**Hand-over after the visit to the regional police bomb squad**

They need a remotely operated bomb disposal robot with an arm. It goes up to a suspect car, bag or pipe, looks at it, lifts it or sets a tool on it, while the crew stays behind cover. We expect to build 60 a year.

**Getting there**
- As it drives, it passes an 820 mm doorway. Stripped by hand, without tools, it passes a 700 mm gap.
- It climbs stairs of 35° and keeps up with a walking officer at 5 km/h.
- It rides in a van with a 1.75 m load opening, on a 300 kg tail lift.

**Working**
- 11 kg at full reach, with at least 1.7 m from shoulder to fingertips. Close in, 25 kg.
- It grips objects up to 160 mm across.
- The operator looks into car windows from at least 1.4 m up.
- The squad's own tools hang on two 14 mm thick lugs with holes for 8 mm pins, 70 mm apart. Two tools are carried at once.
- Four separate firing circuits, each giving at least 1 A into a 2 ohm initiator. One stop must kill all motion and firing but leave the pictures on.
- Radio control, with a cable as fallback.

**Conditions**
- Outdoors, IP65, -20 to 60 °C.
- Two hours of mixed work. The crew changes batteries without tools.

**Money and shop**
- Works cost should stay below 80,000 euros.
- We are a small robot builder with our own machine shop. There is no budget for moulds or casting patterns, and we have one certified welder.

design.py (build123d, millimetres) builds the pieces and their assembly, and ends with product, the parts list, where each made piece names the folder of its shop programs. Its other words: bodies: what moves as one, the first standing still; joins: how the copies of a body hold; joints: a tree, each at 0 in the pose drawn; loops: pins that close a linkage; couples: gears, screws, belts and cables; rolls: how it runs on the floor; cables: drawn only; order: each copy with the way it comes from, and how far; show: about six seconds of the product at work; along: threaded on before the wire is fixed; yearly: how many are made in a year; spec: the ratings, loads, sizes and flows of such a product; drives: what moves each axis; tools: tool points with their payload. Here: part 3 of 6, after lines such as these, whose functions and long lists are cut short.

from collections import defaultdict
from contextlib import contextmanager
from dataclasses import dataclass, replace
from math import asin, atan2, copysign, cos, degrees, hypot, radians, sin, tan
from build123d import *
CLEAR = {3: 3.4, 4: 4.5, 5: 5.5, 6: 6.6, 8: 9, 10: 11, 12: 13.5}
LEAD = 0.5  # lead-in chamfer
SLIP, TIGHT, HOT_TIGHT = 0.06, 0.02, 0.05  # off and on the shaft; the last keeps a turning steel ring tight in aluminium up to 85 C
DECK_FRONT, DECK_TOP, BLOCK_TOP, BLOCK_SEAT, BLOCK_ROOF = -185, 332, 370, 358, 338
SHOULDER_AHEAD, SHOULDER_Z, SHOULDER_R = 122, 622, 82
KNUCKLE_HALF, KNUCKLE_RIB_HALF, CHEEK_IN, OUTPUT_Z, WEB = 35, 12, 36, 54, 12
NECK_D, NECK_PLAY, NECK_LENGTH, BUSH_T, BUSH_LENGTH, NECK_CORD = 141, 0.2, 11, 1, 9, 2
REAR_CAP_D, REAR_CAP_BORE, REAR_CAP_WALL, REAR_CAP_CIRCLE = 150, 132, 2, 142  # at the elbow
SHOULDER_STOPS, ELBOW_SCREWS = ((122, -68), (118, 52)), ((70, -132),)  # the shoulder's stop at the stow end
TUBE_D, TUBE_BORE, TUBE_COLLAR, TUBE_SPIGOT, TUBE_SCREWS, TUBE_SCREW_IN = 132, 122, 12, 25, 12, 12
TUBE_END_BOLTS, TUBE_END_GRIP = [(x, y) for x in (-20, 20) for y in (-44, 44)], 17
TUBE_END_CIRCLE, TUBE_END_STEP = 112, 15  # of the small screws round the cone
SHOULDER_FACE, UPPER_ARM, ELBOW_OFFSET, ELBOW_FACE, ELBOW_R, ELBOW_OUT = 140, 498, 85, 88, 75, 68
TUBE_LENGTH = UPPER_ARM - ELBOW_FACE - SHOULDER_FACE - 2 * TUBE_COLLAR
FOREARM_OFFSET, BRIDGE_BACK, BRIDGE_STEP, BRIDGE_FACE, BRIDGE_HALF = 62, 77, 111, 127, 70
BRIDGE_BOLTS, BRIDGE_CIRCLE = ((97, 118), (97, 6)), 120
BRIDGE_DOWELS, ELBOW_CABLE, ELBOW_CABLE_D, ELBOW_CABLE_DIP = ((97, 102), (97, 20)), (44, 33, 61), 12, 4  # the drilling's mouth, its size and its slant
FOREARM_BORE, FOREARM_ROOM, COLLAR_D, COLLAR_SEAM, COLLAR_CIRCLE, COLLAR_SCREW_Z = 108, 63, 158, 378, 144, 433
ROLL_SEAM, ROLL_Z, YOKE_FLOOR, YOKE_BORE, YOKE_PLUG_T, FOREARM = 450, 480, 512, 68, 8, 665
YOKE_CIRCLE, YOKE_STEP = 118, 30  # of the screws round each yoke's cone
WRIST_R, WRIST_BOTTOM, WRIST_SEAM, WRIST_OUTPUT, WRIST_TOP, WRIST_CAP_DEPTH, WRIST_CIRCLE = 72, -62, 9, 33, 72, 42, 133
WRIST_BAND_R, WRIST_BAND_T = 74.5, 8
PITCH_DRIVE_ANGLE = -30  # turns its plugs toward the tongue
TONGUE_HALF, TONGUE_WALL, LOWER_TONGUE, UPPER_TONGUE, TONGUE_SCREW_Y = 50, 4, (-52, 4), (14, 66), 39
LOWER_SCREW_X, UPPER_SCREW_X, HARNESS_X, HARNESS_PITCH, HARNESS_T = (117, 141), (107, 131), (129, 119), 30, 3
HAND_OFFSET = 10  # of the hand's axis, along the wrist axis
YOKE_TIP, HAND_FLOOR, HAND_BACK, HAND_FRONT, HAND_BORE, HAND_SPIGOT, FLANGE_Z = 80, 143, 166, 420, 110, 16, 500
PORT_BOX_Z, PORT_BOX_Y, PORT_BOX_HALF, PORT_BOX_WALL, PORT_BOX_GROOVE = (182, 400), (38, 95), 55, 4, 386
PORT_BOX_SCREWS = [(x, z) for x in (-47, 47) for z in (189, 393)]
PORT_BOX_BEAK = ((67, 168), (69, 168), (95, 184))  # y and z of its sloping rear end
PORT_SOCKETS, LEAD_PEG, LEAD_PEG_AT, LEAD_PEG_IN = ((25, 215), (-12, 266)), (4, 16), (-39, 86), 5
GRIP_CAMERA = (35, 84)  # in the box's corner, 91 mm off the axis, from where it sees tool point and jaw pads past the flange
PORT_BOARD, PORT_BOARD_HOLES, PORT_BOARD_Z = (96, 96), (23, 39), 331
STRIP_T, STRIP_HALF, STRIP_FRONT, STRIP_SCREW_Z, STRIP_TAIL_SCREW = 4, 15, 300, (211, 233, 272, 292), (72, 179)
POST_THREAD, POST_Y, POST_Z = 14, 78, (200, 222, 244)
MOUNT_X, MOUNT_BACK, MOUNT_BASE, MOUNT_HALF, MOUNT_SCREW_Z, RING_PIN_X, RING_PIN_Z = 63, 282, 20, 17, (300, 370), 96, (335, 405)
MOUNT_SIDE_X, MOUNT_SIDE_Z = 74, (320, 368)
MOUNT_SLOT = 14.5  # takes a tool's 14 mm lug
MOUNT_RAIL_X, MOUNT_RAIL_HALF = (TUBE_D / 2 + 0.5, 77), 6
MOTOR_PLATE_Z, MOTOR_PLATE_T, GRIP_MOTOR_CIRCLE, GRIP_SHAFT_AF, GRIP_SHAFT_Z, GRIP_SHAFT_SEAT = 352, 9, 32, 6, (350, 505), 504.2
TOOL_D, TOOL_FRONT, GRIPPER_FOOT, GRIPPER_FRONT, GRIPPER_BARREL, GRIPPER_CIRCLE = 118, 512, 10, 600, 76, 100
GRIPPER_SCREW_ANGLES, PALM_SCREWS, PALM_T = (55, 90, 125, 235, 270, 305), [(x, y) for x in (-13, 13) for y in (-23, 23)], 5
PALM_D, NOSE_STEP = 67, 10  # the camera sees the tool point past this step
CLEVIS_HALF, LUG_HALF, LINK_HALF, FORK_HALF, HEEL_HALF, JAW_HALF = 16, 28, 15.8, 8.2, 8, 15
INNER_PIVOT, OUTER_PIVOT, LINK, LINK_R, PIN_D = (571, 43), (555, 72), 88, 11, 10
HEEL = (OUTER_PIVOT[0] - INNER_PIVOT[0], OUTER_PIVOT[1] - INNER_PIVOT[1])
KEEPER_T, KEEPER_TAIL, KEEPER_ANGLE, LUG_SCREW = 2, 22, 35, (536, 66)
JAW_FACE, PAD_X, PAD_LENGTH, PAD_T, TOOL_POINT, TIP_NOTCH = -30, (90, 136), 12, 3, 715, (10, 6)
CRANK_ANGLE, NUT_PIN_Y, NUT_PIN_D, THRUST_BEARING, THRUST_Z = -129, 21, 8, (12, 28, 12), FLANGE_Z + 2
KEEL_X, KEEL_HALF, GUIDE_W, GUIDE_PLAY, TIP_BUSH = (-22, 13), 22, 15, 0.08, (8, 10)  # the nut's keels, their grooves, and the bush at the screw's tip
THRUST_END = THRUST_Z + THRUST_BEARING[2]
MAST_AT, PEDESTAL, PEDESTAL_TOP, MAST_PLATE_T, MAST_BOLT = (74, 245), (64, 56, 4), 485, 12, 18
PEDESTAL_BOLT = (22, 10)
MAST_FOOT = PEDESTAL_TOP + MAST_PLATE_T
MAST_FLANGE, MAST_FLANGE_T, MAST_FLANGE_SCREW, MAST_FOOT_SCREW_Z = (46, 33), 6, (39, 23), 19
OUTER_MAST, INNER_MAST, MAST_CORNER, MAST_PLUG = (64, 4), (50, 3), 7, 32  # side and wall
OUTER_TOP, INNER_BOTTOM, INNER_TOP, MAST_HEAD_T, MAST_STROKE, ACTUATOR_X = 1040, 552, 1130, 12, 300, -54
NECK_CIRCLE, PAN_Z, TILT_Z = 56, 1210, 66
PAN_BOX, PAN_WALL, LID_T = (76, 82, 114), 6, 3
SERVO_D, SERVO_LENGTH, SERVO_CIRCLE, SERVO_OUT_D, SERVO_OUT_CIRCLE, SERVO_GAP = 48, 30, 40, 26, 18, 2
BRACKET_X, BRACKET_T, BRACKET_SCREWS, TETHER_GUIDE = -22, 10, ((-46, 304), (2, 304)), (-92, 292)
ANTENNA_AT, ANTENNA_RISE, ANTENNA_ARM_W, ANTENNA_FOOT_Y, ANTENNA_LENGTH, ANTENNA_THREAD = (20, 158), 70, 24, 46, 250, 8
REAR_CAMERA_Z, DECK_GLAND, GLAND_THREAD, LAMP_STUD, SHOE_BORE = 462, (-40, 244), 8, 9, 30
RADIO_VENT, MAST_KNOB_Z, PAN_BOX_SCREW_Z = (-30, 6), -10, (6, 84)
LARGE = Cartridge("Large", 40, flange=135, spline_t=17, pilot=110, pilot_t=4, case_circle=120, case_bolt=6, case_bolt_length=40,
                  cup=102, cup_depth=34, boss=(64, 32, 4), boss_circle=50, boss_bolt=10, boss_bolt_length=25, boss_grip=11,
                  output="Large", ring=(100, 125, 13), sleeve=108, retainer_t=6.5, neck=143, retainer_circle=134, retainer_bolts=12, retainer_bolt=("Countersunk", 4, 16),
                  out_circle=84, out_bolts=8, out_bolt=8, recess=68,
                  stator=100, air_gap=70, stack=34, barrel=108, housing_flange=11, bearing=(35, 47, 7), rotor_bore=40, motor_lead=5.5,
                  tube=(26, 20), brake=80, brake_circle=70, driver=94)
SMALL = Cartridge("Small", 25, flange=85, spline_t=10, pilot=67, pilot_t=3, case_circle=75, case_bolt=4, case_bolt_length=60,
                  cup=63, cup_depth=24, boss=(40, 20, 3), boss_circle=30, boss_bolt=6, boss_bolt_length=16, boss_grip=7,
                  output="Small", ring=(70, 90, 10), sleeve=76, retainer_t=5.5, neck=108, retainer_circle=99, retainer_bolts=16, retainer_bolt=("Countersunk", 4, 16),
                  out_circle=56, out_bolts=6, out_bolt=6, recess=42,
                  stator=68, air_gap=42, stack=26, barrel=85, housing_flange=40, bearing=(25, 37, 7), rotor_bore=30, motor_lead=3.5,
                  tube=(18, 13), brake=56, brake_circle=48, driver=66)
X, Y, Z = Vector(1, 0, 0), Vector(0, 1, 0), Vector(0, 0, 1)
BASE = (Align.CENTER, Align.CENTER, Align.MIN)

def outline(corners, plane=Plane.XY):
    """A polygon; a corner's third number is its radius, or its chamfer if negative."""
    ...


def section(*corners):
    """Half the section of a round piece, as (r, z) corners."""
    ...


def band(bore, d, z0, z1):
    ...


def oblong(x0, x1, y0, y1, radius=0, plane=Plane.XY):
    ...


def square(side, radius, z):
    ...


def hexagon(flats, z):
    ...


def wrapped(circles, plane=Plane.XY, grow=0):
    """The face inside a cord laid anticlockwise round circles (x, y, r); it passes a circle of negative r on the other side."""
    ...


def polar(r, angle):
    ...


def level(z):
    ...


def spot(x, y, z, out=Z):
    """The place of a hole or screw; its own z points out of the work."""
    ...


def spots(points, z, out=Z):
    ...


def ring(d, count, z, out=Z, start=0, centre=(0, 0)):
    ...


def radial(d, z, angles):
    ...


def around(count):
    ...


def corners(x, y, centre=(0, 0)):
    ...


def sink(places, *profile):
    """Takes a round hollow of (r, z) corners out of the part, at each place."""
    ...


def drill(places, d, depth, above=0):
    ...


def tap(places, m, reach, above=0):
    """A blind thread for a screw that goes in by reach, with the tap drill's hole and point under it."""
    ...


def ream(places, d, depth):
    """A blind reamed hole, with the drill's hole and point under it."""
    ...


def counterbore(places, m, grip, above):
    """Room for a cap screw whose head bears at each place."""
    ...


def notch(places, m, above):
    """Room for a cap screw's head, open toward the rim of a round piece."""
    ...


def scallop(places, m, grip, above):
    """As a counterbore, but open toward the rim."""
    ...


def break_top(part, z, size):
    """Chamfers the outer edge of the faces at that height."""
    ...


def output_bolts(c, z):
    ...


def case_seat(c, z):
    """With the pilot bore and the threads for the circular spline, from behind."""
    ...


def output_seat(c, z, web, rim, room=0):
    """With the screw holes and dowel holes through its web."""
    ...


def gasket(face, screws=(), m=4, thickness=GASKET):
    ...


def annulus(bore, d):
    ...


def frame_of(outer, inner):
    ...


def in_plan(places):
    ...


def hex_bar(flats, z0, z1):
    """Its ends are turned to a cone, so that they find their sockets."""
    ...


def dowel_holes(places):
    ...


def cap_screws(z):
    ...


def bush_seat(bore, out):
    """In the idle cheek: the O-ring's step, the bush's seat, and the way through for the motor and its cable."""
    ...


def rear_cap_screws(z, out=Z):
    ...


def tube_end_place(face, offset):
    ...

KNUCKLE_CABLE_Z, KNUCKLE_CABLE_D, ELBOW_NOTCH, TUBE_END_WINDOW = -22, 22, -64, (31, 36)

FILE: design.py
def knuckle(circles, rib, face, offset, screws, turn=0):
    """Holds a large cartridge, with its bearing in one neck; the other neck runs in the idle cheek's bush. A rib runs along its back."""
    neck, journal, front = -KNUCKLE_HALF - NECK_LENGTH, (NECK_D - NECK_PLAY) / 2, OUTPUT_Z + LARGE.face
    body = extrude(wrapped(circles), KNUCKLE_HALF, both=True, mode=Mode.PRIVATE)
    add(body.chamfer(1, None, body.faces().filter_by(Plane.XY).edges()))
    extrude(outline(rib), KNUCKLE_RIB_HALF, both=True)
    revolve(section((0, neck), (journal, neck, -LEAD), (journal, 0), (LARGE.neck / 2, 0), (LARGE.neck / 2, front, -LEAD), (0, front)), Axis.Z)
    drill([spot(0, 0, neck, -Z)], LARGE.flange + 1, OUTPUT_Z + LARGE.seat - neck)
    with Locations(Rot(0, 0, turn)):
        case_seat(LARGE, OUTPUT_Z)
    tap([tube_end_place(face, offset) * place for place in spots(TUBE_END_BOLTS, 0)], 8, 13)
    tap(side_screws(screws), 8, 12)


def side_screws(points):
    return [spot(*at, side * KNUCKLE_HALF, Z * side) for at in points for side in (-1, 1)]


def make_shoulder_knuckle():
    """The heads of the screws in its sides meet the cheeks just beyond each end of the range."""
    with BuildPart() as p:
        rib = [(30, -78), (SHOULDER_FACE, -80, 6), (SHOULDER_FACE, -50), (30, -50)]
        knuckle([(0, 0, SHOULDER_R), (SHOULDER_FACE - 6, -69.5, 6), (SHOULDER_FACE - 3, TUBE_D / 2 - 3, 3)], rib, SHOULDER_FACE, 0, SHOULDER_STOPS)
        drill([spot(SHOULDER_FACE, 0, KNUCKLE_CABLE_Z, X)], KNUCKLE_CABLE_D, SHOULDER_FACE - 56)  # cable way
    return p.part


def make_elbow_knuckle():
    far, near = -ELBOW_OFFSET - TUBE_D / 2, TUBE_D / 2 - ELBOW_OFFSET
    with BuildPart() as p:
        rib = [(26, -90), (54, far, 6), (ELBOW_FACE, far, 3), (ELBOW_FACE, -90)]
        knuckle([(0, 0, ELBOW_R), (8, -88, -12), (61, far + 10, 6), (ELBOW_FACE - 3, far + 7, 3), (ELBOW_FACE - 3, near - 3, 3)], rib, ELBOW_FACE, ELBOW_OFFSET, ELBOW_SCREWS, ELBOW_NOTCH)
        extrude(oblong(-82, -49, -32.5, -10, 7.5, Plane.YZ.offset(ELBOW_FACE)), 23 - ELBOW_FACE, mode=Mode.SUBTRACT)  # cable way
        extrude(oblong(-104, -62, -31, 31, 10.5, Plane.YZ.offset(ELBOW_FACE)), 37 - ELBOW_FACE, mode=Mode.SUBTRACT)
    return p.part


def cone_screws():
    """They close threads for cable ties and accessories, as do those round the two yokes."""
    return spots([polar(TUBE_END_CIRCLE / 2, side + TUBE_END_STEP * (k - 2.5)) for side in (0, 180) for k in range(6)], 0, -Z)


def make_tube_end():
    """A slotted cone that sits over a knuckle and plugs the upper arm's tube; the knuckle covers its window."""
    spigot, top, cone, bore, (x, y) = (TUBE_BORE - 0.15) / 2, TUBE_COLLAR + TUBE_SPIGOT, 30, 25, TUBE_END_WINDOW
    with BuildPart() as p:
        revolve(section((bore, -cone), (42, -cone), (TUBE_D / 2 - 4, 0), (TUBE_D / 2, 0, -1), (TUBE_D / 2, TUBE_COLLAR), (spigot, TUBE_COLLAR), (spigot, top, -1),
                        (spigot - 5.5, top), (spigot - 5.5, TUBE_END_GRIP), (bore, TUBE_END_GRIP)), Axis.Z)
        extrude(oblong(-KNUCKLE_HALF - 0.1, KNUCKLE_HALF + 0.1, -TUBE_D, TUBE_D), -cone, mode=Mode.SUBTRACT)
        extrude(oblong(-x, x, -y, y, 11), top, mode=Mode.SUBTRACT)
        drill(spots(TUBE_END_BOLTS, TUBE_END_GRIP), CLEAR[8], TUBE_END_GRIP)
        notch(cone_screws(), 4, cone)
        tap(cone_screws(), 4, 8)
        drill(radial(2 * spigot, TUBE_COLLAR + TUBE_SCREW_IN, around(TUBE_SCREWS)), 5, 6)
    return p.part


def tube_screws(z):
    return radial(TUBE_D, z, around(TUBE_SCREWS))


def make_upper_arm_tube():
    """Drawn tube, with a seat bored in each end."""
    seat, raw, deep = TUBE_BORE / 2, TUBE_BORE / 2 - 1, TUBE_SPIGOT + 1
    with BuildPart() as p:
        revolve(section((seat, 0, -LEAD), (TUBE_D / 2, 0), (TUBE_D / 2, TUBE_LENGTH), (seat, TUBE_LENGTH, -LEAD), (seat, TUBE_LENGTH - deep), (raw, TUBE_LENGTH - deep - 1),
                        (raw, deep + 1), (seat, deep)), Axis.Z)
        drill(tube_screws(TUBE_SCREW_IN) + tube_screws(TUBE_LENGTH - TUBE_SCREW_IN), CLEAR[5], 7)
    return p.part


# ---- Elbow and forearm

BRIDGE_LOW, BRIDGE_HIGH = FOREARM_OFFSET - BRIDGE_HALF, FOREARM_OFFSET + BRIDGE_HALF
ELBOW_CHEEK = [(0, 0, ELBOW_R), (BRIDGE_STEP - 3, BRIDGE_LOW + 2, 3), (BRIDGE_STEP - 3, BRIDGE_HIGH - 3, 3), (66, BRIDGE_HIGH - 8, 8)]


def bridge_bolts(z, side):
    return spots(BRIDGE_BOLTS, side * z, Z * side)


def bridge_dowels(side):
    return spots(BRIDGE_DOWELS, side * CHEEK_IN, -Z * side)


def elbow_cheek(side):
    outer, (x, y, z), way = level(side * ELBOW_OUT), ELBOW_CABLE, ELBOW_CABLE_D / 2
    with BuildPart() as p:
        extrude(wrapped(ELBOW_CHEEK, level(side * CHEEK_IN)), side * (ELBOW_OUT - CHEEK_IN))
        break_top(p, side * ELBOW_OUT, 1.5)
        extrude(outline([(6, 82, 3.5), (68, 122, 3.5), (70, 44, 3.5), (44, 68, 30)], outer), -side * 2, mode=Mode.SUBTRACT)
        extrude(oblong(80, 103, 22, 104, 3.5, outer), -side * 2, mode=Mode.SUBTRACT)
        drill(bridge_bolts(ELBOW_OUT, side), CLEAR[10], ELBOW_OUT - CHEEK_IN)
        dowel_holes(bridge_dowels(side))
        extrude(outline([(8, 78, 10.5), (74, 123, 10.5), (74, 52, 10.5)], level(side * CHEEK_IN)), side * 26, mode=Mode.SUBTRACT)
        if side > 0:
            tap(cap_screws(ELBOW_OUT), 4, 9)
            drill([spot(0, 0, ELBOW_OUT)], 112, ELBOW_OUT - OUTPUT_Z - WEB)
            output_seat(LARGE, OUTPUT_Z, WEB, CHEEK_IN)
            for run in (((0, 0), (y, y)), ((y, y), (x, y))):  # cable way
                extrude(wrapped([(*at, way + 1) for at in run], level(z - way - 0.5)), ELBOW_OUT, mode=Mode.SUBTRACT)
            drill([Pos(ELBOW_CABLE) * Rot(0, ELBOW_CABLE_DIP - 90, 0)], ELBOW_CABLE_D, BRIDGE_STEP)
            extrude(oblong(BRIDGE_BACK + 3, BRIDGE_STEP - 5, y - way - 0.5, y + 22, 5.5, level(CHEEK_IN)), 25, mode=Mode.SUBTRACT)
        else:
            tap(rear_cap_screws(-ELBOW_OUT, -Z), 3, 9)
            bush_seat(REAR_CAP_BORE, ELBOW_OUT)
    return p.part


def make_elbow_drive_cheek():
    return elbow_cheek(1)


def make_elbow_idle_cheek():
    return elbow_cheek(-1)


FOREARM_PLACE = Plane((0, FOREARM_OFFSET, 0), Y, X).location  # z along the forearm, from the elbow axis
BRIDGE_GRIP = 9


def bridge_screws(z, out):
    return ring(BRIDGE_CIRCLE, 6, z, out)


def make_elbow_bridge():
    """Joins the two cheeks, and carries the forearm's tube."""
    with BuildPart() as p:
        extrude(oblong(BRIDGE_LOW, BRIDGE_HIGH, -ELBOW_OUT, ELBOW_OUT, 4, Plane.YZ.offset(BRIDGE_STEP)), BRIDGE_FACE - BRIDGE_STEP)
        extrude(outline([(BRIDGE_BACK, 20), (BRIDGE_BACK + 9, BRIDGE_LOW), (BRIDGE_STEP, BRIDGE_LOW), (BRIDGE_STEP, BRIDGE_HIGH), (BRIDGE_BACK, BRIDGE_HIGH)]), CHEEK_IN, both=True)
        with Locations(FOREARM_PLACE * Pos(0, 0, BRIDGE_FACE)):
            Cylinder((FOREARM_BORE - SLIP) / 2, 3, align=BASE)
        sink([FOREARM_PLACE], (48, BRIDGE_FACE + 3), (48, BRIDGE_STEP + 5), (32, BRIDGE_STEP + 5), (32, BRIDGE_BACK + 4))
        extrude(oblong(BRIDGE_BACK + 4, BRIDGE_STEP - 5, ELBOW_CABLE[1] - ELBOW_CABLE_D / 2 - 0.5, FOREARM_OFFSET, 5.5, level(CHEEK_IN)), -CHEEK_IN, mode=Mode.SUBTRACT)
        counterbore([FOREARM_PLACE * place for place in bridge_screws(BRIDGE_FACE - BRIDGE_GRIP, -Z)], 6, BRIDGE_GRIP, 45)
        tap(bridge_bolts(CHEEK_IN, 1) + bridge_bolts(CHEEK_IN, -1), 10, 18)
        ream([spot(*at, side * CHEEK_IN, Z * side) for at in BRIDGE_DOWELS for side in (-1, 1)], LARGE.dowel[0] + TIGHT, LARGE.dowel[1] / 2 + 1)
    return p.part


def make_forearm_tube():
    """Bored out to a thin wall between the two rings that take its screws."""
    seat, bore, pilot, ring_in, ring_out = FOREARM_BORE / 2, FOREARM_ROOM, 65, BRIDGE_FACE + 20, COLLAR_SEAM - 18
    with BuildPart() as p:
        revolve(section((seat, BRIDGE_FACE, -1), (TUBE_D / 2, BRIDGE_FACE), (TUBE_D / 2, 276), (COLLAR_D / 2, 314), (COLLAR_D / 2, COLLAR_SEAM, -LEAD),
                        (pilot, COLLAR_SEAM, -LEAD), (pilot, ring_out), (75, ring_out), (75, 315), (70, 315), (70, 301), (pilot, 301), (pilot, 286),
                        (bore, 277), (bore, ring_in), (seat, ring_in)), Axis.Z)
        tap(bridge_screws(BRIDGE_FACE, -Z), 6, 11)
        tap(ring(COLLAR_CIRCLE, 10, COLLAR_SEAM), 5, 10)
    return p.part


def make_roll_housing():
    """Its neck carries the roll bearing, inside the yoke's skirt."""
    c, spigot, bore, face, seat = SMALL, (130 - SLIP) / 2, 62, ROLL_Z + SMALL.face, ROLL_Z + SMALL.seat
    with BuildPart() as p:
        revolve(section((bore, COLLAR_SEAM - 4), (spigot, COLLAR_SEAM - 4, -LEAD), (spigot, COLLAR_SEAM), (COLLAR_D / 2, COLLAR_SEAM, -LEAD), (COLLAR_D / 2, COLLAR_SCREW_Z - 2),
                        (69, ROLL_SEAM), (c.neck / 2, ROLL_SEAM), (c.neck / 2, face, -LEAD), (0, face), (0, seat), (bore, seat),
                        (bore, COLLAR_SCREW_Z - 4), (66.5, COLLAR_SCREW_Z - 4), (66.5, COLLAR_SEAM + 5), (bore, COLLAR_SEAM + 5)), Axis.Z)
        revolve(band(c.flange + 2, 2 * bore, seat, ROLL_SEAM - 5), Axis.Z, mode=Mode.SUBTRACT)
        case_seat(c, ROLL_Z)
        scallop(ring(COLLAR_CIRCLE, 10, COLLAR_SCREW_Z), 5, COLLAR_SCREW_Z - COLLAR_SEAM, 20)
    return p.part


SMALL_WEB, YOKE_GRIP, HAND_YOKE_GRIP = 8, 20, 20


def yoke_screws():
    return [spot(LOWER_TONGUE[1] + YOKE_GRIP, y, FOREARM - x, X) for x in LOWER_SCREW_X for y in (-TONGUE_SCREW_Y, TONGUE_SCREW_Y)]


def yoke_ring(z, middle, out):
    return spots([polar(YOKE_CIRCLE / 2, middle + YOKE_STEP * (k - 2.5)) for k in range(6)], z, out)


WRIST_YOKE_RING, HAND_YOKE_RING = yoke_ring(YOKE_FLOOR + 5.5, 0, Z), yoke_ring(HAND_FLOOR - 0.5, 180, -Z)


def make_wrist_yoke():
    """The turning end of the forearm; its slot takes the wrist housing's tongue."""
    c, tip, r, hem = SMALL, FOREARM - YOKE_TIP, 68, ROLL_SEAM + 1
    with BuildPart() as p:
        revolve(section((0, hem), (r, hem, -1), (r, YOKE_FLOOR - 7), (42, tip), (YOKE_BORE / 2, tip),
                        (YOKE_BORE / 2, YOKE_FLOOR - 7), (r - 6, YOKE_FLOOR - 7), (r - 6, ROLL_Z + SMALL_WEB), (0, ROLL_Z + SMALL_WEB)), Axis.Z)
        extrude(oblong(LOWER_TONGUE[0] - 0.2, LOWER_TONGUE[1], -r, r, 0, level(YOKE_FLOOR)), tip - YOKE_FLOOR, mode=Mode.SUBTRACT)
        output_seat(c, ROLL_Z, SMALL_WEB, hem, 2 * r - 5)
        counterbore(yoke_screws(), 6, YOKE_GRIP, 40)
        notch(WRIST_YOKE_RING, 5, tip - YOKE_FLOOR)
        drill(WRIST_YOKE_RING, 5, 13)
    return p.part


def make_yoke_plug():
    """Closes the yoke's bore beside the tongue"""
    with BuildPart() as p:
        with BuildSketch():
            Circle(YOKE_BORE / 2 + 0.4)
            add(oblong(LOWER_TONGUE[1] - 0.4, YOKE_BORE, -YOKE_BORE, YOKE_BORE), mode=Mode.INTERSECT)
        extrude(amount=YOKE_PLUG_T)
    return p.part

# ---- Wrist: z is the pitch axis, and each half's tongue points along x

def harness_screws(x, tongue, y):
    middle = sum(tongue) / 2
    return [spot(x, side * y, middle + dz, Y * side) for side in (-1, 1) for dz in (-HARNESS_PITCH / 2, HARNESS_PITCH / 2)]


def wrist_screws(z, out=Z):
    return ring(WRIST_CIRCLE, 6, z, out, 30)


def blended_tongue(r, reach, z0, z1):
    with BuildSketch(level(z0)) as plan:
        Circle(r)
        add(oblong(0, reach, -TONGUE_HALF, TONGUE_HALF))
        fillet([v for v in plan.vertices() if 0 < v.X < r - 1], 12)
    extrude(plan.sketch, z1 - z0)


def wrist_half(drum, room, belt, tongue, reach, harness_x):
    """A drum with a belt at the seam, hollow between its screws' bosses, and a hollow tongue with a window into it from each side."""
    blended_tongue(WRIST_R, reach, *tongue)
    revolve(band(0, 2 * WRIST_R, *drum), Axis.Z)
    revolve(band(0, 2 * WRIST_BAND_R, *belt), Axis.Z)
    with BuildSketch(level(room[0])) as hollow:
        Circle(WRIST_R - 3.5)
        with Locations(*in_plan(wrist_screws(0))):
            Circle(6.5, mode=Mode.SUBTRACT)
        fillet([v for v in hollow.vertices() if hypot(v.X, v.Y) > WRIST_R - 3.51 and abs(v.Y) > 1], 7.5)
    extrude(hollow.sketch, room[1] - room[0], mode=Mode.SUBTRACT)
    drill([spot(harness_x, side * TONGUE_HALF, sum(tongue) / 2, Y * side) for side in (-1, 1)], 9, TONGUE_HALF)
    tap(harness_screws(harness_x, tongue, TONGUE_HALF), 8, 9)


def tongue_hollow(z0, z1, reach, x):
    extrude(oblong(-32, 32, z0, z1, 10.5, Plane.YZ.offset(reach)), x - reach, mode=Mode.SUBTRACT)


def tongue_spots(xs, z, out):
    return spots([(x, y) for x in xs for y in (-TONGUE_SCREW_Y, TONGUE_SCREW_Y)], z, out)


def make_wrist_housing():
    c, seat, face, reach = SMALL, WRIST_OUTPUT + SMALL.seat, WRIST_OUTPUT + SMALL.face, FOREARM - YOKE_FLOOR
    with BuildPart() as p:
        wrist_half((WRIST_BOTTOM, WRIST_SEAM), (WRIST_BOTTOM, seat), (LOWER_TONGUE[1], WRIST_SEAM), LOWER_TONGUE, reach, HARNESS_X[0])
        revolve(section((0, WRIST_SEAM), (c.neck / 2, WRIST_SEAM), (c.neck / 2, face, -LEAD), (0, face)), Axis.Z)
        revolve(band(c.flange + 1, WRIST_CIRCLE - 13, seat, WRIST_SEAM - 5), Axis.Z, mode=Mode.SUBTRACT)
        tongue_hollow(LOWER_TONGUE[0] + TONGUE_WALL, LOWER_TONGUE[1] - TONGUE_WALL, reach, 56)
        with Locations(Rot(0, 0, PITCH_DRIVE_ANGLE)):
            case_seat(c, WRIST_OUTPUT)
        tap(tongue_spots(LOWER_SCREW_X, LOWER_TONGUE[1], Z), 6, 15)
        tap(wrist_screws(WRIST_BOTTOM, -Z), 4, 8)
    return p.part


def wrist_drain_screw():
    """Closes the hole by which the space under the skirt is flushed."""
    return radial(2 * WRIST_BAND_R, WRIST_SEAM + 1 + WRIST_BAND_T / 2, (100,))


def make_wrist_head():
    c, hem = SMALL, WRIST_SEAM + 1
    with BuildPart() as p:
        blended_tongue(WRIST_BAND_R, HAND_FLOOR, UPPER_TONGUE[0], hem + WRIST_BAND_T)
        wrist_half((hem, WRIST_TOP), (WRIST_OUTPUT + SMALL_WEB, WRIST_TOP), (hem, hem + WRIST_BAND_T), UPPER_TONGUE, HAND_FLOOR, HARNESS_X[1])
        tongue_hollow(UPPER_TONGUE[0] + TONGUE_WALL, UPPER_TONGUE[1] - TONGUE_WALL, HAND_FLOOR, WRIST_R + 1)
        tongue_hollow(WRIST_OUTPUT + SMALL_WEB - 1, UPPER_TONGUE[1] - TONGUE_WALL, HAND_FLOOR, 56)
        output_seat(c, WRIST_OUTPUT, SMALL_WEB, hem, 2 * WRIST_R - 7)
        drill(wrist_drain_screw(), 4, 7)
        tap(tongue_spots(UPPER_SCREW_X, UPPER_TONGUE[0], -Z), 6, 15)
        tap(wrist_screws(WRIST_TOP), 4, 8)
    return p.part


def make_wrist_cap():
    with BuildPart() as p:
        revolve(section((58, -4), (59.9, -4, -LEAD), (59.9, 0), (WRIST_R - 1, 0, -LEAD), (WRIST_R - 1, 8), (58, WRIST_CAP_DEPTH, 4), (0, WRIST_CAP_DEPTH),
                        (0, WRIST_CAP_DEPTH - 2.5), (55.5, WRIST_CAP_DEPTH - 2.5, 2), (58, 30)), Axis.Z)
        scallop(wrist_screws(8), 4, 8, WRIST_CAP_DEPTH)
    return p.part


def lid_rim_screw():
    return radial(2 * WRIST_R + 6, 4.5, (70,))


def make_wrist_lid():
    with BuildPart() as p:
        revolve(section((58, -4), (59.9, -4, -LEAD), (59.9, 0), (WRIST_R + 3, 0, -1), (WRIST_R + 3, 13, 5), (0, 13), (0, 10.5), (58, 10.5)), Axis.Z)
        counterbore(wrist_screws(8), 4, 8, 5)
        tap(lid_rim_screw(), 3, 6)
    return p.part


def make_wrist_gasket():
    return gasket(annulus(120, 2 * WRIST_R - 2), in_plan(wrist_screws(0)))


HARNESS_COVER, HARNESS_RIB, HARNESS_RIB_H, HARNESS_HOLES = (-34, 12, -24, 24, 4), (-30, 12, -7.5, 7.5, 2), 5, [(0, -HARNESS_PITCH / 2), (0, HARNESS_PITCH / 2)]


def make_harness_cover():
    with BuildPart() as p:
        extrude(oblong(*HARNESS_COVER), HARNESS_T)
        extrude(oblong(*HARNESS_RIB), HARNESS_T + HARNESS_RIB_H)
        break_top(p, HARNESS_T + HARNESS_RIB_H, 1)
        drill(spots(HARNESS_HOLES, HARNESS_T), CLEAR[8], HARNESS_T)
    return p.part


def make_harness_gasket():
    return gasket(oblong(*HARNESS_COVER), HARNESS_HOLES, 8)


# ---- Hand: z along it, y toward the port box

def hand_yoke_screws():
    return [spot(UPPER_TONGUE[0] - HAND_OFFSET - HAND_YOKE_GRIP, y, z, -X) for z in UPPER_SCREW_X for y in (-TONGUE_SCREW_Y, TONGUE_SCREW_Y)]


def hand_screws(d, z):
    return radial(d, z, around(8))


HAND_SPIGOT_D, HAND_SCREW_Z = HAND_BORE - 0.1, (HAND_BACK + HAND_SPIGOT / 2, HAND_FRONT - HAND_SPIGOT / 2)


def make_hand_yoke():
    end, room = HAND_BACK + HAND_SPIGOT, 49
    with BuildPart() as p:
        revolve(section((32, YOKE_TIP), (42, YOKE_TIP), (TUBE_D / 2, HAND_FLOOR + 5), (TUBE_D / 2, HAND_BACK, -LEAD), (HAND_SPIGOT_D / 2, HAND_BACK), (HAND_SPIGOT_D / 2, end, -1),
                        (room, end), (room, HAND_FLOOR - 3), (0, HAND_FLOOR - 3), (0, HAND_FLOOR - 6), (32, HAND_FLOOR - 6)), Axis.Z)
        extrude(oblong(UPPER_TONGUE[0] - HAND_OFFSET, TUBE_D, -TUBE_D, TUBE_D, 0, level(YOKE_TIP)), HAND_FLOOR - YOKE_TIP, mode=Mode.SUBTRACT)
        extrude(oblong(-26, 26, YOKE_TIP + 26, HAND_FLOOR - 6, 10.5, Plane.YZ), -42, mode=Mode.SUBTRACT)
        counterbore(hand_yoke_screws(), 6, HAND_YOKE_GRIP, 40)
        for x, y, z in (place.position for place in hand_yoke_screws()[:2]):  # these two seats are open to the side
            extrude(wrapped([(y + copysign(reach, y), z, 6) for reach in (-0.2, 20)], Plane.YZ.offset(x)), -TUBE_D, dir=X, mode=Mode.SUBTRACT)
        notch(HAND_YOKE_RING, 5, HAND_FLOOR - YOKE_TIP)
        tap(HAND_YOKE_RING, 5, 8)
        drill(hand_screws(HAND_SPIGOT_D, HAND_SCREW_Z[0]), 5, 7)
    return p.part


def motor_plate_screws(d):
    return radial(d, MOTOR_PLATE_Z + MOTOR_PLATE_T / 2, (215, 270, 325))


def mount_screws(x):
    return [spot(side * x, 0, z, X * side) for side in (-1, 1) for z in MOUNT_SCREW_Z]


def port_box_screws(y):
    return [spot(x, y, z, Y) for x, z in PORT_BOX_SCREWS]


def make_hand_body():
    """The grip motor's plate seats on the shoulder in its bore."""
    r, wall, bore = TUBE_D / 2, (TUBE_D - HAND_BORE) / 2, HAND_BORE / 2
    with BuildPart() as p:
        revolve(section((bore, HAND_BACK, -LEAD), (r, HAND_BACK, -LEAD), (r, HAND_FRONT, -LEAD), (bore, HAND_FRONT, -LEAD),
                        (bore, MOTOR_PLATE_Z), (bore - 2, MOTOR_PLATE_Z), (bore - 2, MOTOR_PLATE_Z - 4), (bore, MOTOR_PLATE_Z - 4)), Axis.Z)
        for relief in ((126, 197, 278), (121, 278, 293), (121, 306, MOTOR_PLATE_Z - 4), (121, 376, 388)):
            revolve(band(0, *relief), Axis.Z, mode=Mode.SUBTRACT)
        extrude(oblong(-r, r, PORT_BOX_Y[0], r, 0, level(PORT_BOX_Z[0] - 0.2)), PORT_BOX_Z[1] - PORT_BOX_Z[0] + 0.4, mode=Mode.SUBTRACT)
        for side in (-1, 1):
            extrude(oblong(side * MOUNT_X, side * r, -r, r, 0, level(MOUNT_BACK - 1)), HAND_FRONT, mode=Mode.SUBTRACT)
        drill([place for z in HAND_SCREW_Z for place in hand_screws(TUBE_D, z)] + motor_plate_screws(TUBE_D), CLEAR[5], wall + 1)
        drill(mount_screws(MOUNT_X), 5, wall)
        drill(port_box_screws(PORT_BOX_Y[0]), 4, 14)
    return p.part


def make_hand_nose():
    c, back, front, seat, bore = SMALL, HAND_FRONT - HAND_SPIGOT, FLANGE_Z + SMALL.face, FLANGE_Z + SMALL.seat, 49
    with BuildPart() as p:
        revolve(section((bore, back), (HAND_SPIGOT_D / 2, back, -1), (HAND_SPIGOT_D / 2, HAND_FRONT), (TUBE_D / 2 - 2, HAND_FRONT, -LEAD), (TOOL_D / 2 - 1, front, -1),
                        (0, front), (0, seat), (bore, seat)), Axis.Z)
        revolve(band(0, 105, HAND_FRONT + 2, seat), Axis.Z, mode=Mode.SUBTRACT)
        extrude(oblong(-TUBE_D, TUBE_D, HAND_BORE / 2, TUBE_D, 0, level(HAND_FRONT)), front - HAND_FRONT, mode=Mode.SUBTRACT)
        case_seat(c, FLANGE_Z)
        drill(hand_screws(HAND_SPIGOT_D, HAND_SCREW_Z[1]), 5, 7.5)
    return p.part


def strip_spots(x, zs, y=POST_Y):
    return [spot(side * x, y, z, X * side) for side in (-1, 1) for z in zs]


def strip_tails(x):
    return strip_spots(x, STRIP_TAIL_SCREW[1:], STRIP_TAIL_SCREW[0])


def port_board_screws(y, out):
    return [spot(x, y, z, out) for x, z in corners(*PORT_BOARD_HOLES, (0, PORT_BOARD_Z))]


PORT_BOX_GRIP = 23


def make_port_box():
    (back, front), (low, top), wall, (under, beak) = PORT_BOX_Z, PORT_BOX_Y, PORT_BOX_WALL, PORT_BOX_BEAK[0]
    with BuildPart() as p:
        extrude(outline([(-PORT_BOX_HALF, beak), (PORT_BOX_HALF, beak), (PORT_BOX_HALF, front, 3), (-PORT_BOX_HALF, front, 3)], Plane.XZ.offset(-top)), top - low)
        chamfer(p.faces().sort_by(Axis.Y)[-1].edges(), 1.5)
        extrude(outline([(low, back), (under, back), *PORT_BOX_BEAK, (top, front), (low, front)], Plane.YZ), PORT_BOX_HALF, both=True, mode=Mode.INTERSECT)
        half = [(33, back + wall, 11), (PORT_BOX_HALF - wall, back + 22, 11), (PORT_BOX_HALF - wall, front - 22, 11), (33, front - wall, 11)]
        extrude(outline(half + [(-x, *rest) for x, *rest in reversed(half)], Plane.XZ.offset(wall - top)), top - low, mode=Mode.SUBTRACT)
        extrude(oblong(-PORT_BOX_HALF, PORT_BOX_HALF, PORT_BOX_GROOVE - 2.25, PORT_BOX_GROOVE + 2.25, 0, Plane.XZ.offset(-top)), 1.5, mode=Mode.SUBTRACT)
        counterbore(port_box_screws(low + PORT_BOX_GRIP), 4, PORT_BOX_GRIP, top - low)
        drill([spot(x, top, z, Y) for x, z in PORT_SOCKETS], 16, wall)
        drill(port_board_screws(top, Y), CLEAR[3], wall)
        drill(strip_spots(PORT_BOX_HALF, POST_Z), 6, POST_THREAD)
        drill(strip_spots(PORT_BOX_HALF, STRIP_SCREW_Z), 3, wall)
        tap(strip_tails(PORT_BOX_HALF), 3, 4)
        drill([spot(*GRIP_CAMERA, front)], 12, 14)
        ream([spot(*LEAD_PEG_AT, front)], LEAD_PEG[0] + TIGHT, LEAD_PEG_IN)
    return p.part


def make_terminal_strip():
    """Drawn flat: x along the hand. Its rear end follows the box's slope."""
    _, (y, beak), (_, brow) = PORT_BOX_BEAK
    with BuildPart() as p:
        extrude(outline([(beak, -STRIP_HALF, 2), (STRIP_FRONT, -STRIP_HALF, 3), (STRIP_FRONT, STRIP_HALF, 3), (brow, STRIP_HALF, 3), (beak, y - POST_Y, 2)]), STRIP_T)
        drill(spots([(z, 0) for z in POST_Z], STRIP_T), CLEAR[6], STRIP_T)
        drill(spots([(z, 0) for z in STRIP_SCREW_Z] + [(STRIP_TAIL_SCREW[1], STRIP_TAIL_SCREW[0] - POST_Y)], STRIP_T), CLEAR[3], STRIP_T)
    return p.part


MOUNT_GRIP = 9


def mount_side_screws():
    """They close threads for a tool's steady."""
    return [spot(MOUNT_SIDE_X, side * MOUNT_HALF, z, Y * side) for side in (-1, 1) for z in MOUNT_SIDE_Z]


def make_accessory_mount():
    """A double clevis: a tool's lugs go into its slot, and the two ball lock pins through them; the tool leans on the rail behind, which runs just clear of the hand."""
    base, top, (first, second) = MOUNT_X + MOUNT_BASE, RING_PIN_X + 11, RING_PIN_Z
    with BuildPart() as p:
        extrude(outline([(MOUNT_X, MOUNT_BACK), (base, MOUNT_BACK, 4), (base, first - 22, 6), (top, first - 14, 8), (top, first + 12, 8), (base, first + 18, 6), (base, second - 20, 6),
                         (top, second - 14, 8), (top, second + 13, 8), (MOUNT_X, second + 13)], Plane.XZ), MOUNT_HALF, both=True)
        extrude(oblong(*MOUNT_RAIL_X, HAND_BACK + 2, MOUNT_BACK + 4, 0, Plane.XZ), MOUNT_RAIL_HALF, both=True)
        extrude(oblong(base, top, -MOUNT_SLOT / 2, MOUNT_SLOT / 2, 0, level(MOUNT_BACK)), second + 13 - MOUNT_BACK, mode=Mode.SUBTRACT)
        for z0, z1 in ((MOUNT_SIDE_Z[0] + 6, MOUNT_SCREW_Z[1] - 8), (MOUNT_SCREW_Z[1] + 8, second + 10)):
            extrude(oblong(3 - MOUNT_HALF, MOUNT_HALF - 3, z0, z1, 5.5, Plane.YZ.offset(MOUNT_X)), MOUNT_BASE - 4, mode=Mode.SUBTRACT)
        drill([spot(RING_PIN_X, MOUNT_HALF, z, Y) for z in RING_PIN_Z], 8.1, 2 * MOUNT_HALF)
        tap(mount_side_screws(), 4, 6)
        counterbore([spot(MOUNT_X + MOUNT_GRIP, 0, z, X) for z in MOUNT_SCREW_Z], 5, MOUNT_GRIP, MOUNT_BASE - MOUNT_GRIP)
    return p.part


def make_ring_pin():
    """A ball lock pin: its two balls stand out behind the mount."""
    with BuildPart() as p:
        revolve(section((0, -2 * MOUNT_HALF - 8), (4, -2 * MOUNT_HALF - 8, -1), (4, 0), (8, 0), (8, 12), (4, 12), (4, 17, 1), (0, 17)), Axis.Z)
        with Locations((0, 0, 9)):
            Torus(11, 2)
            Box(22, 3, 3)
        with Locations((3, 0, -2 * MOUNT_HALF - 1.2), (-3, 0, -2 * MOUNT_HALF - 1.2)):
            Sphere(1.5)
    return p.part


def make_grip_motor_plate():
    top = MOTOR_PLATE_Z + MOTOR_PLATE_T
    with BuildPart() as p:
        revolve(section((11, MOTOR_PLATE_Z, -LEAD), (HAND_SPIGOT_D / 2, MOTOR_PLATE_Z, -LEAD), (HAND_SPIGOT_D / 2, top, -LEAD), (11, top)), Axis.Z)
        extrude(oblong(-TUBE_D, TUBE_D, 28, TUBE_D, 0, level(MOTOR_PLATE_Z)), MOTOR_PLATE_T, mode=Mode.SUBTRACT)
        drill(ring(GRIP_MOTOR_CIRCLE, 4, top, start=45), CLEAR[4], MOTOR_PLATE_T)
        drill(spots([polar(37, a) for a in (0, 180, 242.5, 297.5)], top), 25, MOTOR_PLATE_T)
        tap(motor_plate_screws(HAND_SPIGOT_D), 5, 9)
    return p.part


def make_grip_motor_case():
    with BuildPart() as p:
        revolve(section((7.03, 2), (10.97, 2), (10.97, 0), (21, 0), (21, -58), (20, -58), (20, -120, 2), (0, -120), (0, -10.03), (10.03, -10.03), (10.03, -5.97), (7.03, -5.97)), Axis.Z)
        drill(ring(GRIP_MOTOR_CIRCLE, 4, 0, start=45), 4, 8)
    return p.part


def make_grip_motor_output():
    with BuildPart() as p:
        revolve(section((0, -10), (10, -10), (10, -6), (7, -6), (7, 10), (0, 10)), Axis.Z)
        extrude(hexagon(GRIP_SHAFT_AF + 0.1, GRIP_SHAFT_Z[0] - MOTOR_PLATE_Z - 0.2), 15, mode=Mode.SUBTRACT)
    return p.part


def make_grip_shaft():
    return hex_bar(GRIP_SHAFT_AF, *GRIP_SHAFT_Z)


# ---- Gripper

def gripper_screws(z):
    return spots([polar(GRIPPER_CIRCLE / 2, a) for a in GRIPPER_SCREW_ANGLES], z)


TOOL_GRIP = 5.5


def make_tool_flange():
    c, race, hem = SMALL, (THRUST_BEARING[1] - TIGHT / 2) / 2, FLANGE_Z + SMALL.face + 1
    with BuildPart() as p:
        revolve(section((0, hem), (TOOL_D / 2, hem, -1), (TOOL_D / 2, TOOL_FRONT, -1), (race, TOOL_FRONT, -LEAD),
                        (race, THRUST_Z), (12, THRUST_Z), (12, FLANGE_Z), (0, FLANGE_Z)), Axis.Z)
        output_seat(c, FLANGE_Z, TOOL_FRONT - FLANGE_Z, hem, TOOL_D - 5)
        counterbore(output_bolts(c, FLANGE_Z + TOOL_GRIP), 6, TOOL_GRIP, 10)
        tap(gripper_screws(TOOL_FRONT), 5, 6)
    return p.part


FINGER_PLACE = Plane((0, 0, 0), Z, Y).location
KEEPER_SCREW = tuple(a + b for a, b in zip(INNER_PIVOT, polar(KEEPER_TAIL, KEEPER_ANGLE)))


def lug_spots(points, side):
    return [spot(way * x, side * LUG_HALF, z, Y * side) for way in (-1, 1) for z, x in points]


def lug_screws():
    return [spot(-side * LUG_SCREW[1], side * LUG_HALF, LUG_SCREW[0], Y * side) for side in (-1, 1)]


def make_gripper_body():
    """The nut's keels run in a greased groove in each wall of its slot."""
    foot, reach = TOOL_FRONT + GRIPPER_FOOT, 88
    half = [(TOOL_D / 2, TOOL_FRONT), (reach, 542, 12), (reach - 4, 572, 12), (60, GRIPPER_FRONT, 6)]
    with BuildPart() as p:
        with BuildSketch(level(TOOL_FRONT)) as front:
            Circle(GRIPPER_BARREL / 2)
            Rectangle(2 * reach + 4, 2 * LUG_HALF)
            fillet([v for v in front.vertices() if abs(v.X) < GRIPPER_BARREL / 2], 11)
        extrude(amount=GRIPPER_FRONT - TOOL_FRONT)
        revolve(band(0, TOOL_D - 2, TOOL_FRONT, foot), Axis.Z)
        extrude(outline(half + [(-q[0], *q[1:]) for q in reversed(half)], Plane.XZ), TOOL_D, both=True, mode=Mode.INTERSECT)
        extrude(oblong(-reach, reach, -CLEVIS_HALF, CLEVIS_HALF, 0, level(foot + 2)), GRIPPER_FRONT, mode=Mode.SUBTRACT)
        drill([spot(0, 0, foot + 2)], 23, GRIPPER_FOOT + 2)
        revolve(band(44, 88, TOOL_FRONT, TOOL_FRONT + 5), Axis.Z, mode=Mode.SUBTRACT)
        drill([spot(0, 0, THRUST_END)], THRUST_BEARING[1] + 0.1, THRUST_END - TOOL_FRONT)
        extrude(wrapped([(0, side * (KEEL_HALF + 0.5), GUIDE_W / 2) for side in (-1, 1)], level(foot + 2)), GRIPPER_FRONT, mode=Mode.SUBTRACT)
        with BuildSketch(level(GRIPPER_FRONT), mode=Mode.PRIVATE) as nose:
            Circle(PALM_D / 2)
            Rectangle(2 * reach + 4, 2 * LUG_HALF)
            fillet([v for v in nose.vertices() if abs(v.X) < PALM_D / 2], 11)
        extrude(frame_of(square(3 * reach, 0, GRIPPER_FRONT), nose.sketch), NOSE_STEP, dir=-Z, mode=Mode.SUBTRACT)
        drill(lug_spots([INNER_PIVOT, OUTER_PIVOT], 1), PIN_D + 0.02, 2 * LUG_HALF)
        drill(gripper_screws(foot), CLEAR[5], GRIPPER_FOOT)
        tap(spots(PALM_SCREWS, GRIPPER_FRONT), 4, 7)
        tap(lug_spots([KEEPER_SCREW], 1) + lug_spots([KEEPER_SCREW], -1) + lug_screws(), 3, 6)
    return p.part


def make_palm():
    """Carries the bush for the screw's tip, and finds its place by it before its screws are tightened."""
    with BuildPart() as p:
        with BuildSketch():
            Circle(PALM_D / 2)
            Rectangle(48, PALM_D, mode=Mode.INTERSECT)
        extrude(amount=PALM_T)
        drill(spots(PALM_SCREWS, PALM_T), CLEAR[4], PALM_T)
        drill([spot(0, 0, PALM_T)], TIP_BUSH[1] - TIGHT, PALM_T)
    return p.part


def fork(x, way):
    """The slot in a link's end, with its round bottom at x."""
    extrude(wrapped([(x + way * FORK_HALF, 0, FORK_HALF), (x + way * LINK, 0, FORK_HALF)], Plane.XZ), LINK, both=True, mode=Mode.SUBTRACT)


def make_drive_link():
    """Its forked crank straddles the nut's pin."""
    length, half, slot = 34, 10, NUT_PIN_D / 2 + 0.05
    with BuildPart() as p:
        with BuildSketch() as plan:
            add(wrapped([(0, 0, LINK_R), (LINK, 0, LINK_R)]))
            with Locations(Rot(0, 0, CRANK_ANGLE)):
                add(outline([(0, -LINK_R), (length, -half, 3), (length, half, 3), (0, LINK_R)]))
            fillet(plan.vertices().sort_by_distance((4, -LINK_R, 0))[0], 6)
            with Locations(Rot(0, 0, CRANK_ANGLE)):
                add(wrapped([(20, 0, slot), (2 * length, 0, slot)]), mode=Mode.SUBTRACT)
        extrude(amount=LINK_HALF, both=True)
        fork(22, -1)
        fork(LINK - 30, 1)
        drill(spots([(0, 0), (LINK, 0)], LINK_HALF), PIN_D + 0.02, 2 * LINK_HALF)
    return p.part


def make_outer_link():
    with BuildPart() as p:
        extrude(wrapped([(0, 0, LINK_R), (LINK, 0, LINK_R)]), LINK_HALF, both=True)
        extrude(oblong(18, 45, -FORK_HALF, FORK_HALF, 7.5, Plane.XZ), LINK, both=True, mode=Mode.SUBTRACT)
        fork(LINK - 36, 1)
        drill(spots([(0, 0), (LINK, 0)], LINK_HALF), PIN_D + 0.02, 2 * LINK_HALF)
    return p.part


def make_finger():
    heel = 20  # the links' forks swing over this part
    with BuildPart() as p:
        extrude(outline([(-6, -12, 10), (20, -12), (52, -13, 8), (PAD_X[0] - 4, JAW_FACE, 4), (PAD_X[1] + 1, JAW_FACE), (PAD_X[1] + 1, JAW_FACE + 7, 3), (112, -10, 20),
                         (62, 4, 20), (16, 11, 12), (-8, 46, 10), (-33, 33, 10)]), JAW_HALF, both=True)
        for side in (-1, 1):
            extrude(oblong(-40, heel, -20, 50, 0, level(side * HEEL_HALF)), side * JAW_HALF, mode=Mode.SUBTRACT)
        tip = PAD_X[1] + 1
        extrude(wrapped([(x, 0, TIP_NOTCH[0] / 2 + 0.25) for x in (tip - TIP_NOTCH[1] + TIP_NOTCH[0] / 2, 2 * tip)], Plane.XZ), LINK, both=True, mode=Mode.SUBTRACT)
        extrude(oblong(heel + 8, PAD_X[0] - 6, -10, 10, 5.5, Plane.XZ.offset(6)), LINK, mode=Mode.SUBTRACT)
        drill(spots([(0, 0), HEEL], HEEL_HALF), PIN_D + 0.02, 2 * HEEL_HALF)
    return p.part


def make_jaw_pad():
    """Two on each finger: a pipe lies in the gap between them, on four edges, and cannot swivel."""
    with BuildPart() as p:
        extrude(oblong(0, PAD_LENGTH, 1 - JAW_HALF, JAW_HALF - 1, 2), PAD_T)
    return p.part


def link_pin(half):
    with BuildPart() as p:
        revolve(section((0, -half), ((PIN_D - 0.02) / 2, -half, -0.3), ((PIN_D - 0.02) / 2, half, -0.3), (0, half)), Axis.Z)
        tap([spot(0, 0, half), spot(0, 0, -half, -Z)], 6, 8)
    return p.part


def make_pivot_pin():
    return link_pin(LUG_HALF)


def make_finger_pin():
    return link_pin(LINK_HALF)


def make_pin_keeper():
    with BuildPart() as p:
        extrude(wrapped([(0, 0, 11), (KEEPER_TAIL, 0, 5)]), KEEPER_T)
        drill([spot(0, 0, KEEPER_T)], CLEAR[6], KEEPER_T)
        drill([spot(KEEPER_TAIL, 0, KEEPER_T)], CLEAR[3], KEEPER_T)
    return p.part


GRIP_THREAD, GRIP_TIP = (THRUST_END - 0.5, GRIPPER_FRONT - 1), GRIPPER_FRONT + PALM_T


def make_grip_screw():
    """M12, with a collar behind its bearing, a locknut in front of it, a journal at its tip, and a hexagon socket for the shaft"""
    back, r, journal = FLANGE_Z - 3, THRUST_BEARING[0] / 2, (TIP_BUSH[0] - SLIP) / 2
    with BuildPart() as p:
        revolve(section((0, back), (8.5, back, -LEAD), (8.5, THRUST_Z), (r, THRUST_Z), (r, GRIP_THREAD[0] - 3), (r - 1.3, GRIP_THREAD[0] - 3), (r - 1.3, GRIP_THREAD[0]),
                        (r, GRIP_THREAD[0]), (r, GRIP_THREAD[1], -1.2), (journal, GRIP_THREAD[1]), (journal, GRIP_TIP, -LEAD), (0, GRIP_TIP)), Axis.Z)
        drill([spot(0, 0, back, -Z)], GRIP_SHAFT_AF + 0.3, GRIP_SHAFT_Z[1] - back + 3)
        extrude(hexagon(GRIP_SHAFT_AF + 0.1, back), GRIP_SHAFT_SEAT - back, mode=Mode.SUBTRACT)
    return p.part


NUT_HALF = 9


def make_grip_nut():
    """When one jaw carries more than the other, its keels take the side force and the moment, and the screw only the thrust"""
    (back, front), keel = KEEL_X, (GUIDE_W - GUIDE_PLAY) / 2
    with BuildPart() as p:
        with BuildSketch(Plane.YZ.offset(back)):
            Rectangle(2 * keel, 2 * KEEL_HALF)
        extrude(amount=front - back)
        half = [(back, keel), (-NUT_HALF, keel, 3.5), (-NUT_HALF, NUT_PIN_Y + 7, 4), (NUT_HALF, NUT_PIN_Y + 7, 4), (NUT_HALF, keel, 3.5), (front, keel)]
        extrude(outline(half + [(x, -y, *rest) for x, y, *rest in reversed(half)]), HEEL_HALF, both=True)
        drill([spot(front, 0, 0, X)], THRUST_BEARING[0], front - back)
        drill(spots([(0, -NUT_PIN_Y), (0, NUT_PIN_Y)], HEEL_HALF), NUT_PIN_D - 0.02, 2 * HEEL_HALF)
    return p.part


def nut_place(link_angle):
    """How far along the hand the nut stands at that angle of the links."""
    return INNER_PIVOT[0] + (INNER_PIVOT[1] - NUT_PIN_Y) * tan(radians(link_angle + CRANK_ANGLE + 90))


# ---- Mast, camera head and radio

def mast_bolts(z, out=Z):
    return spots(corners(MAST_BOLT, MAST_BOLT), z, out)


def plug_screws(side, z):
    return radial(side, z, (90, 270))


def plug(tube, play, z):
    """A section that fits inside a mast tube."""
    return square(tube[0] - 2 * tube[1] - play, MAST_CORNER - tube[1] + 0.5, z)


def make_mast_pedestal():
    width, depth, corner = PEDESTAL
    with BuildPart() as p:
        extrude(oblong(-width / 2, width / 2, -depth / 2, depth / 2, corner, level(DECK_TOP)), PEDESTAL_TOP - DECK_TOP)
        drill([spot(0, 0, PEDESTAL_TOP)], 24, PEDESTAL_TOP - DECK_TOP)
        tap(mast_bolts(PEDESTAL_TOP) + spots(corners(*PEDESTAL_BOLT), DECK_TOP, -Z), 8, 17)
        drill([spot(0, depth / 2, DECK_TOP + 4, Y)], 4.5, 20)  # drains the mast
        drill([spot(0, depth / 2, REAR_CAMERA_Z, Y)], 12, 20)
    return p.part


def make_mast_plate():
    """Carries the mast, its actuator and the radio's bracket."""
    with BuildPart() as p:
        extrude(outline([(-104, 214, 6), (122, 214, 6), (122, 284, 6), (24, 284, 12), (24, 318, 6), (-104, 318, 6)], level(PEDESTAL_TOP)), MAST_PLATE_T)
        break_top(p, MAST_FOOT, 1)
        drill(spots(corners(MAST_BOLT, MAST_BOLT, MAST_AT) + [(MAST_AT[0] + ACTUATOR_X, MAST_AT[1])], MAST_FOOT), CLEAR[8], MAST_PLATE_T)
        drill(spots([MAST_AT], MAST_FOOT), 20, MAST_PLATE_T)
        drill(spots([*BRACKET_SCREWS, *corners(*MAST_FLANGE_SCREW, MAST_AT)], MAST_FOOT), 6, MAST_PLATE_T)
        drill(spots([TETHER_GUIDE], MAST_FOOT), GUIDE_D, MAST_PLATE_T)
    return p.part


def make_mast_foot():
    """A flange, notched for the actuator, and a plug for the outer tube."""
    x, y = MAST_FLANGE
    with BuildPart() as p:
        extrude(oblong(-x, x, -y, y, 5), MAST_FLANGE_T)
        drill([spot(ACTUATOR_X, 0, MAST_FLANGE_T)], 32, MAST_FLANGE_T)
        extrude(plug(OUTER_MAST, 0.3, 0), MAST_PLUG)
        break_top(p, MAST_PLUG, 1)
        drill(spots(corners(*MAST_FLANGE_SCREW), MAST_FLANGE_T), CLEAR[6], MAST_FLANGE_T)
        counterbore(mast_bolts(23), 8, 23, MAST_PLUG)
        drill([spot(0, 0, MAST_PLUG)], 20, MAST_PLUG)
        tap(plug_screws(OUTER_MAST[0] - 2 * OUTER_MAST[1] - 0.3, MAST_FOOT_SCREW_Z), 6, 8)
    return p.part


def box_tube(w, h, wall, length):
    extrude(oblong(-w / 2, w / 2, -h / 2, h / 2, MAST_CORNER), length)
    extrude(oblong(wall - w / 2, w / 2 - wall, wall - h / 2, h / 2 - wall, MAST_CORNER - wall), length, mode=Mode.SUBTRACT)


def make_outer_mast():
    (side, wall), length = OUTER_MAST, OUTER_TOP - MAST_FOOT - MAST_FLANGE_T
    with BuildPart() as p:
        box_tube(side, side, wall, length)
        drill(plug_screws(side, MAST_FOOT_SCREW_Z - MAST_FLANGE_T), CLEAR[6], wall)
        drill(plug_screws(side, length - MAST_PLUG / 2), 4, wall)
    return p.part


def make_inner_mast():
    (side, wall), length = INNER_MAST, INNER_TOP - INNER_BOTTOM
    with BuildPart() as p:
        box_tube(side, side, wall, length)
        drill(plug_screws(side, length - MAST_PLUG / 2), CLEAR[5], wall)
        drill(radial(side, length + MAST_KNOB_Z, (0,)), CLEAR[6], wall)
        drill(plug_screws(side, MAST_PLUG / 2), CLEAR[4], wall)
    return p.part


def make_mast_guide():
    """Two screws, tight in the outer tube's wall, pin it with their tips; they stay clear of the sliding tube."""
    with BuildPart() as p:
        extrude(plug(OUTER_MAST, 0.3, 0), -MAST_PLUG)
        extrude(square(OUTER_MAST[0], MAST_CORNER, 0), 6)
        extrude(square(INNER_MAST[0] + 0.5, MAST_CORNER - 1.5, 6), -MAST_PLUG - 6, mode=Mode.SUBTRACT)
        drill(plug_screws(OUTER_MAST[0], -MAST_PLUG / 2), 4.1, 8)
    return p.part


def make_mast_shoe():
    """Screwed into the foot of the inner tube; the coiled leads pass freely through its flared bore"""
    with BuildPart() as p:
        extrude(plug(OUTER_MAST, 0.5, 0), -20)
        extrude(plug(INNER_MAST, 0.3, 0), MAST_PLUG)
        break_top(p, MAST_PLUG, 1)
        sink([spot(0, 0, 0)], (SHOE_BORE / 2 + 2, MAST_PLUG), (SHOE_BORE / 2, MAST_PLUG - 2), (SHOE_BORE / 2, -18), (SHOE_BORE / 2 + 2, -20))
        drill(plug_screws(INNER_MAST[0], MAST_PLUG / 2), 4, 14)
    return p.part


def make_mast_head():
    with BuildPart() as p:
        extrude(outline([(ACTUATOR_X - 20, -20, 14), (-32, -34, 10), (34, -34, 10), (34, 70, 6), (-6, 70, 6), (-6, 34, 8), (-32, 34, 10), (ACTUATOR_X - 20, 20, 14)]), MAST_HEAD_T)
        extrude(plug(INNER_MAST, 0.3, 0), -MAST_PLUG)
        break_top(p, -MAST_PLUG, 1)
        drill([spot(0, 0, MAST_HEAD_T)], 26, MAST_HEAD_T + MAST_PLUG)
        drill(antenna_screws(MAST_HEAD_T), 4, MAST_HEAD_T)
        drill([spot(ACTUATOR_X, 0, MAST_HEAD_T)], CLEAR[8], MAST_HEAD_T)
        tap(ring(NECK_CIRCLE, 4, MAST_HEAD_T, start=45), 4, 6)
        drill(plug_screws(INNER_MAST[0] - 2 * INNER_MAST[1] - 0.3, -MAST_PLUG / 2), 5, 10)
        drill(radial(INNER_MAST[0] - 2 * INNER_MAST[1] - 0.3, MAST_KNOB_Z, (0,)), 6, 10)
    return p.part


def make_mast_knob():
    """Draws the head's plug against the tube's wall, so that the camera doesn't shake."""
    with BuildPart() as p:
        revolve(section((0, -10), (3, -10, -LEAD), (3, 0), (7, 0), (7, 36), (22, 38), (22, 46, 3), (0, 46)), Axis.Z)
        with PolarLocations(27, 5):
            Cylinder(10, 46, align=BASE, mode=Mode.SUBTRACT)
    return p.part


def antenna_screws(z):
    return spots([(ANTENNA_AT[0] + x, ANTENNA_FOOT_Y) for x in (-6, 6)], z)


def make_antenna_arm():
    """Holds the video antenna clear of the camera's swing."""
    (x, y), foot, top = ANTENNA_AT, ANTENNA_FOOT_Y, ANTENNA_RISE
    with BuildPart() as p:
        extrude(outline([(foot - 9, 0), (foot + 24, 0, 6), (y - 12, top - 12, 8), (y + 14, top - 12), (y + 14, top), (y - 18, top, 8), (foot + 14, 8, 8), (foot - 9, 8)],
                        Plane.YZ.offset(x)), ANTENNA_ARM_W / 2, both=True)
        drill(antenna_screws(8), CLEAR[4], 8)
        drill([spot(x, y, top)], 12, 12)
    return p.part


NECK_HEIGHT, NECK_LEAD_Z, NECK_LEADS, GROMMET_HOLE = PAN_Z - SERVO_GAP - INNER_TOP - MAST_HEAD_T, 22, (60, 120, 180), 10.5


def make_pan_neck():
    top = NECK_HEIGHT
    with BuildPart() as p:
        revolve(section((16, 0), (33, 0), (33, 6, -1), (21, 6, 2), (21, top - 24), (24, top - 21), (24, top, -1), (4.5, top), (4.5, top - 5), (16, top - 5)), Axis.Z)
        drill(ring(NECK_CIRCLE, 4, 6, start=45), CLEAR[4], 6)
        drill(ring(SERVO_OUT_CIRCLE, 4, top), CLEAR[3], 5)
        drill(neck_leads(), GROMMET_HOLE, 7, 1)
    return p.part


def neck_leads():
    """Where the leads of antenna, actuator and camera come out; the camera's faces the middle of its swing."""
    return radial(42, NECK_LEAD_Z, NECK_LEADS)


def make_grommet():
    body = GROMMET_HOLE / 2 + 0.15
    with BuildPart() as p:
        revolve(section((1.8, -5), (body, -5, -LEAD), (body, 0), (7, 0), (7, 2, 1), (1.8, 2)), Axis.Z)
    return p.part


PAN_SERVO_PLACE = Plane((0, 0, -SERVO_GAP), X, -Z).location
TILT_SERVO_PLACE = Plane((-PAN_BOX[0] / 2 - SERVO_GAP, 0, TILT_Z), Y, -X).location
PAN_LID_X = PAN_BOX[0] / 2 - LID_T
PAN_LID_SCREWS = corners(PAN_BOX[1] / 2 - 5, PAN_BOX[2] / 2 - 5, (0, PAN_BOX[2] / 2))

def servo_screws(z):
    return ring(SERVO_CIRCLE, 4, z, start=45)


def pan_box_screws():
    """They close the threads for a sun shade."""
    return [spot(PAN_WALL / 2 + 0.5 - PAN_BOX[0] / 2, -PAN_BOX[1] / 2, z, -Y) for z in PAN_BOX_SCREW_Z]


def pan_opening(plane=Plane.XY):
    return oblong(5 - PAN_BOX[1] / 2, PAN_BOX[1] / 2 - 5, PAN_WALL, PAN_BOX[2] - PAN_WALL, 11, plane)
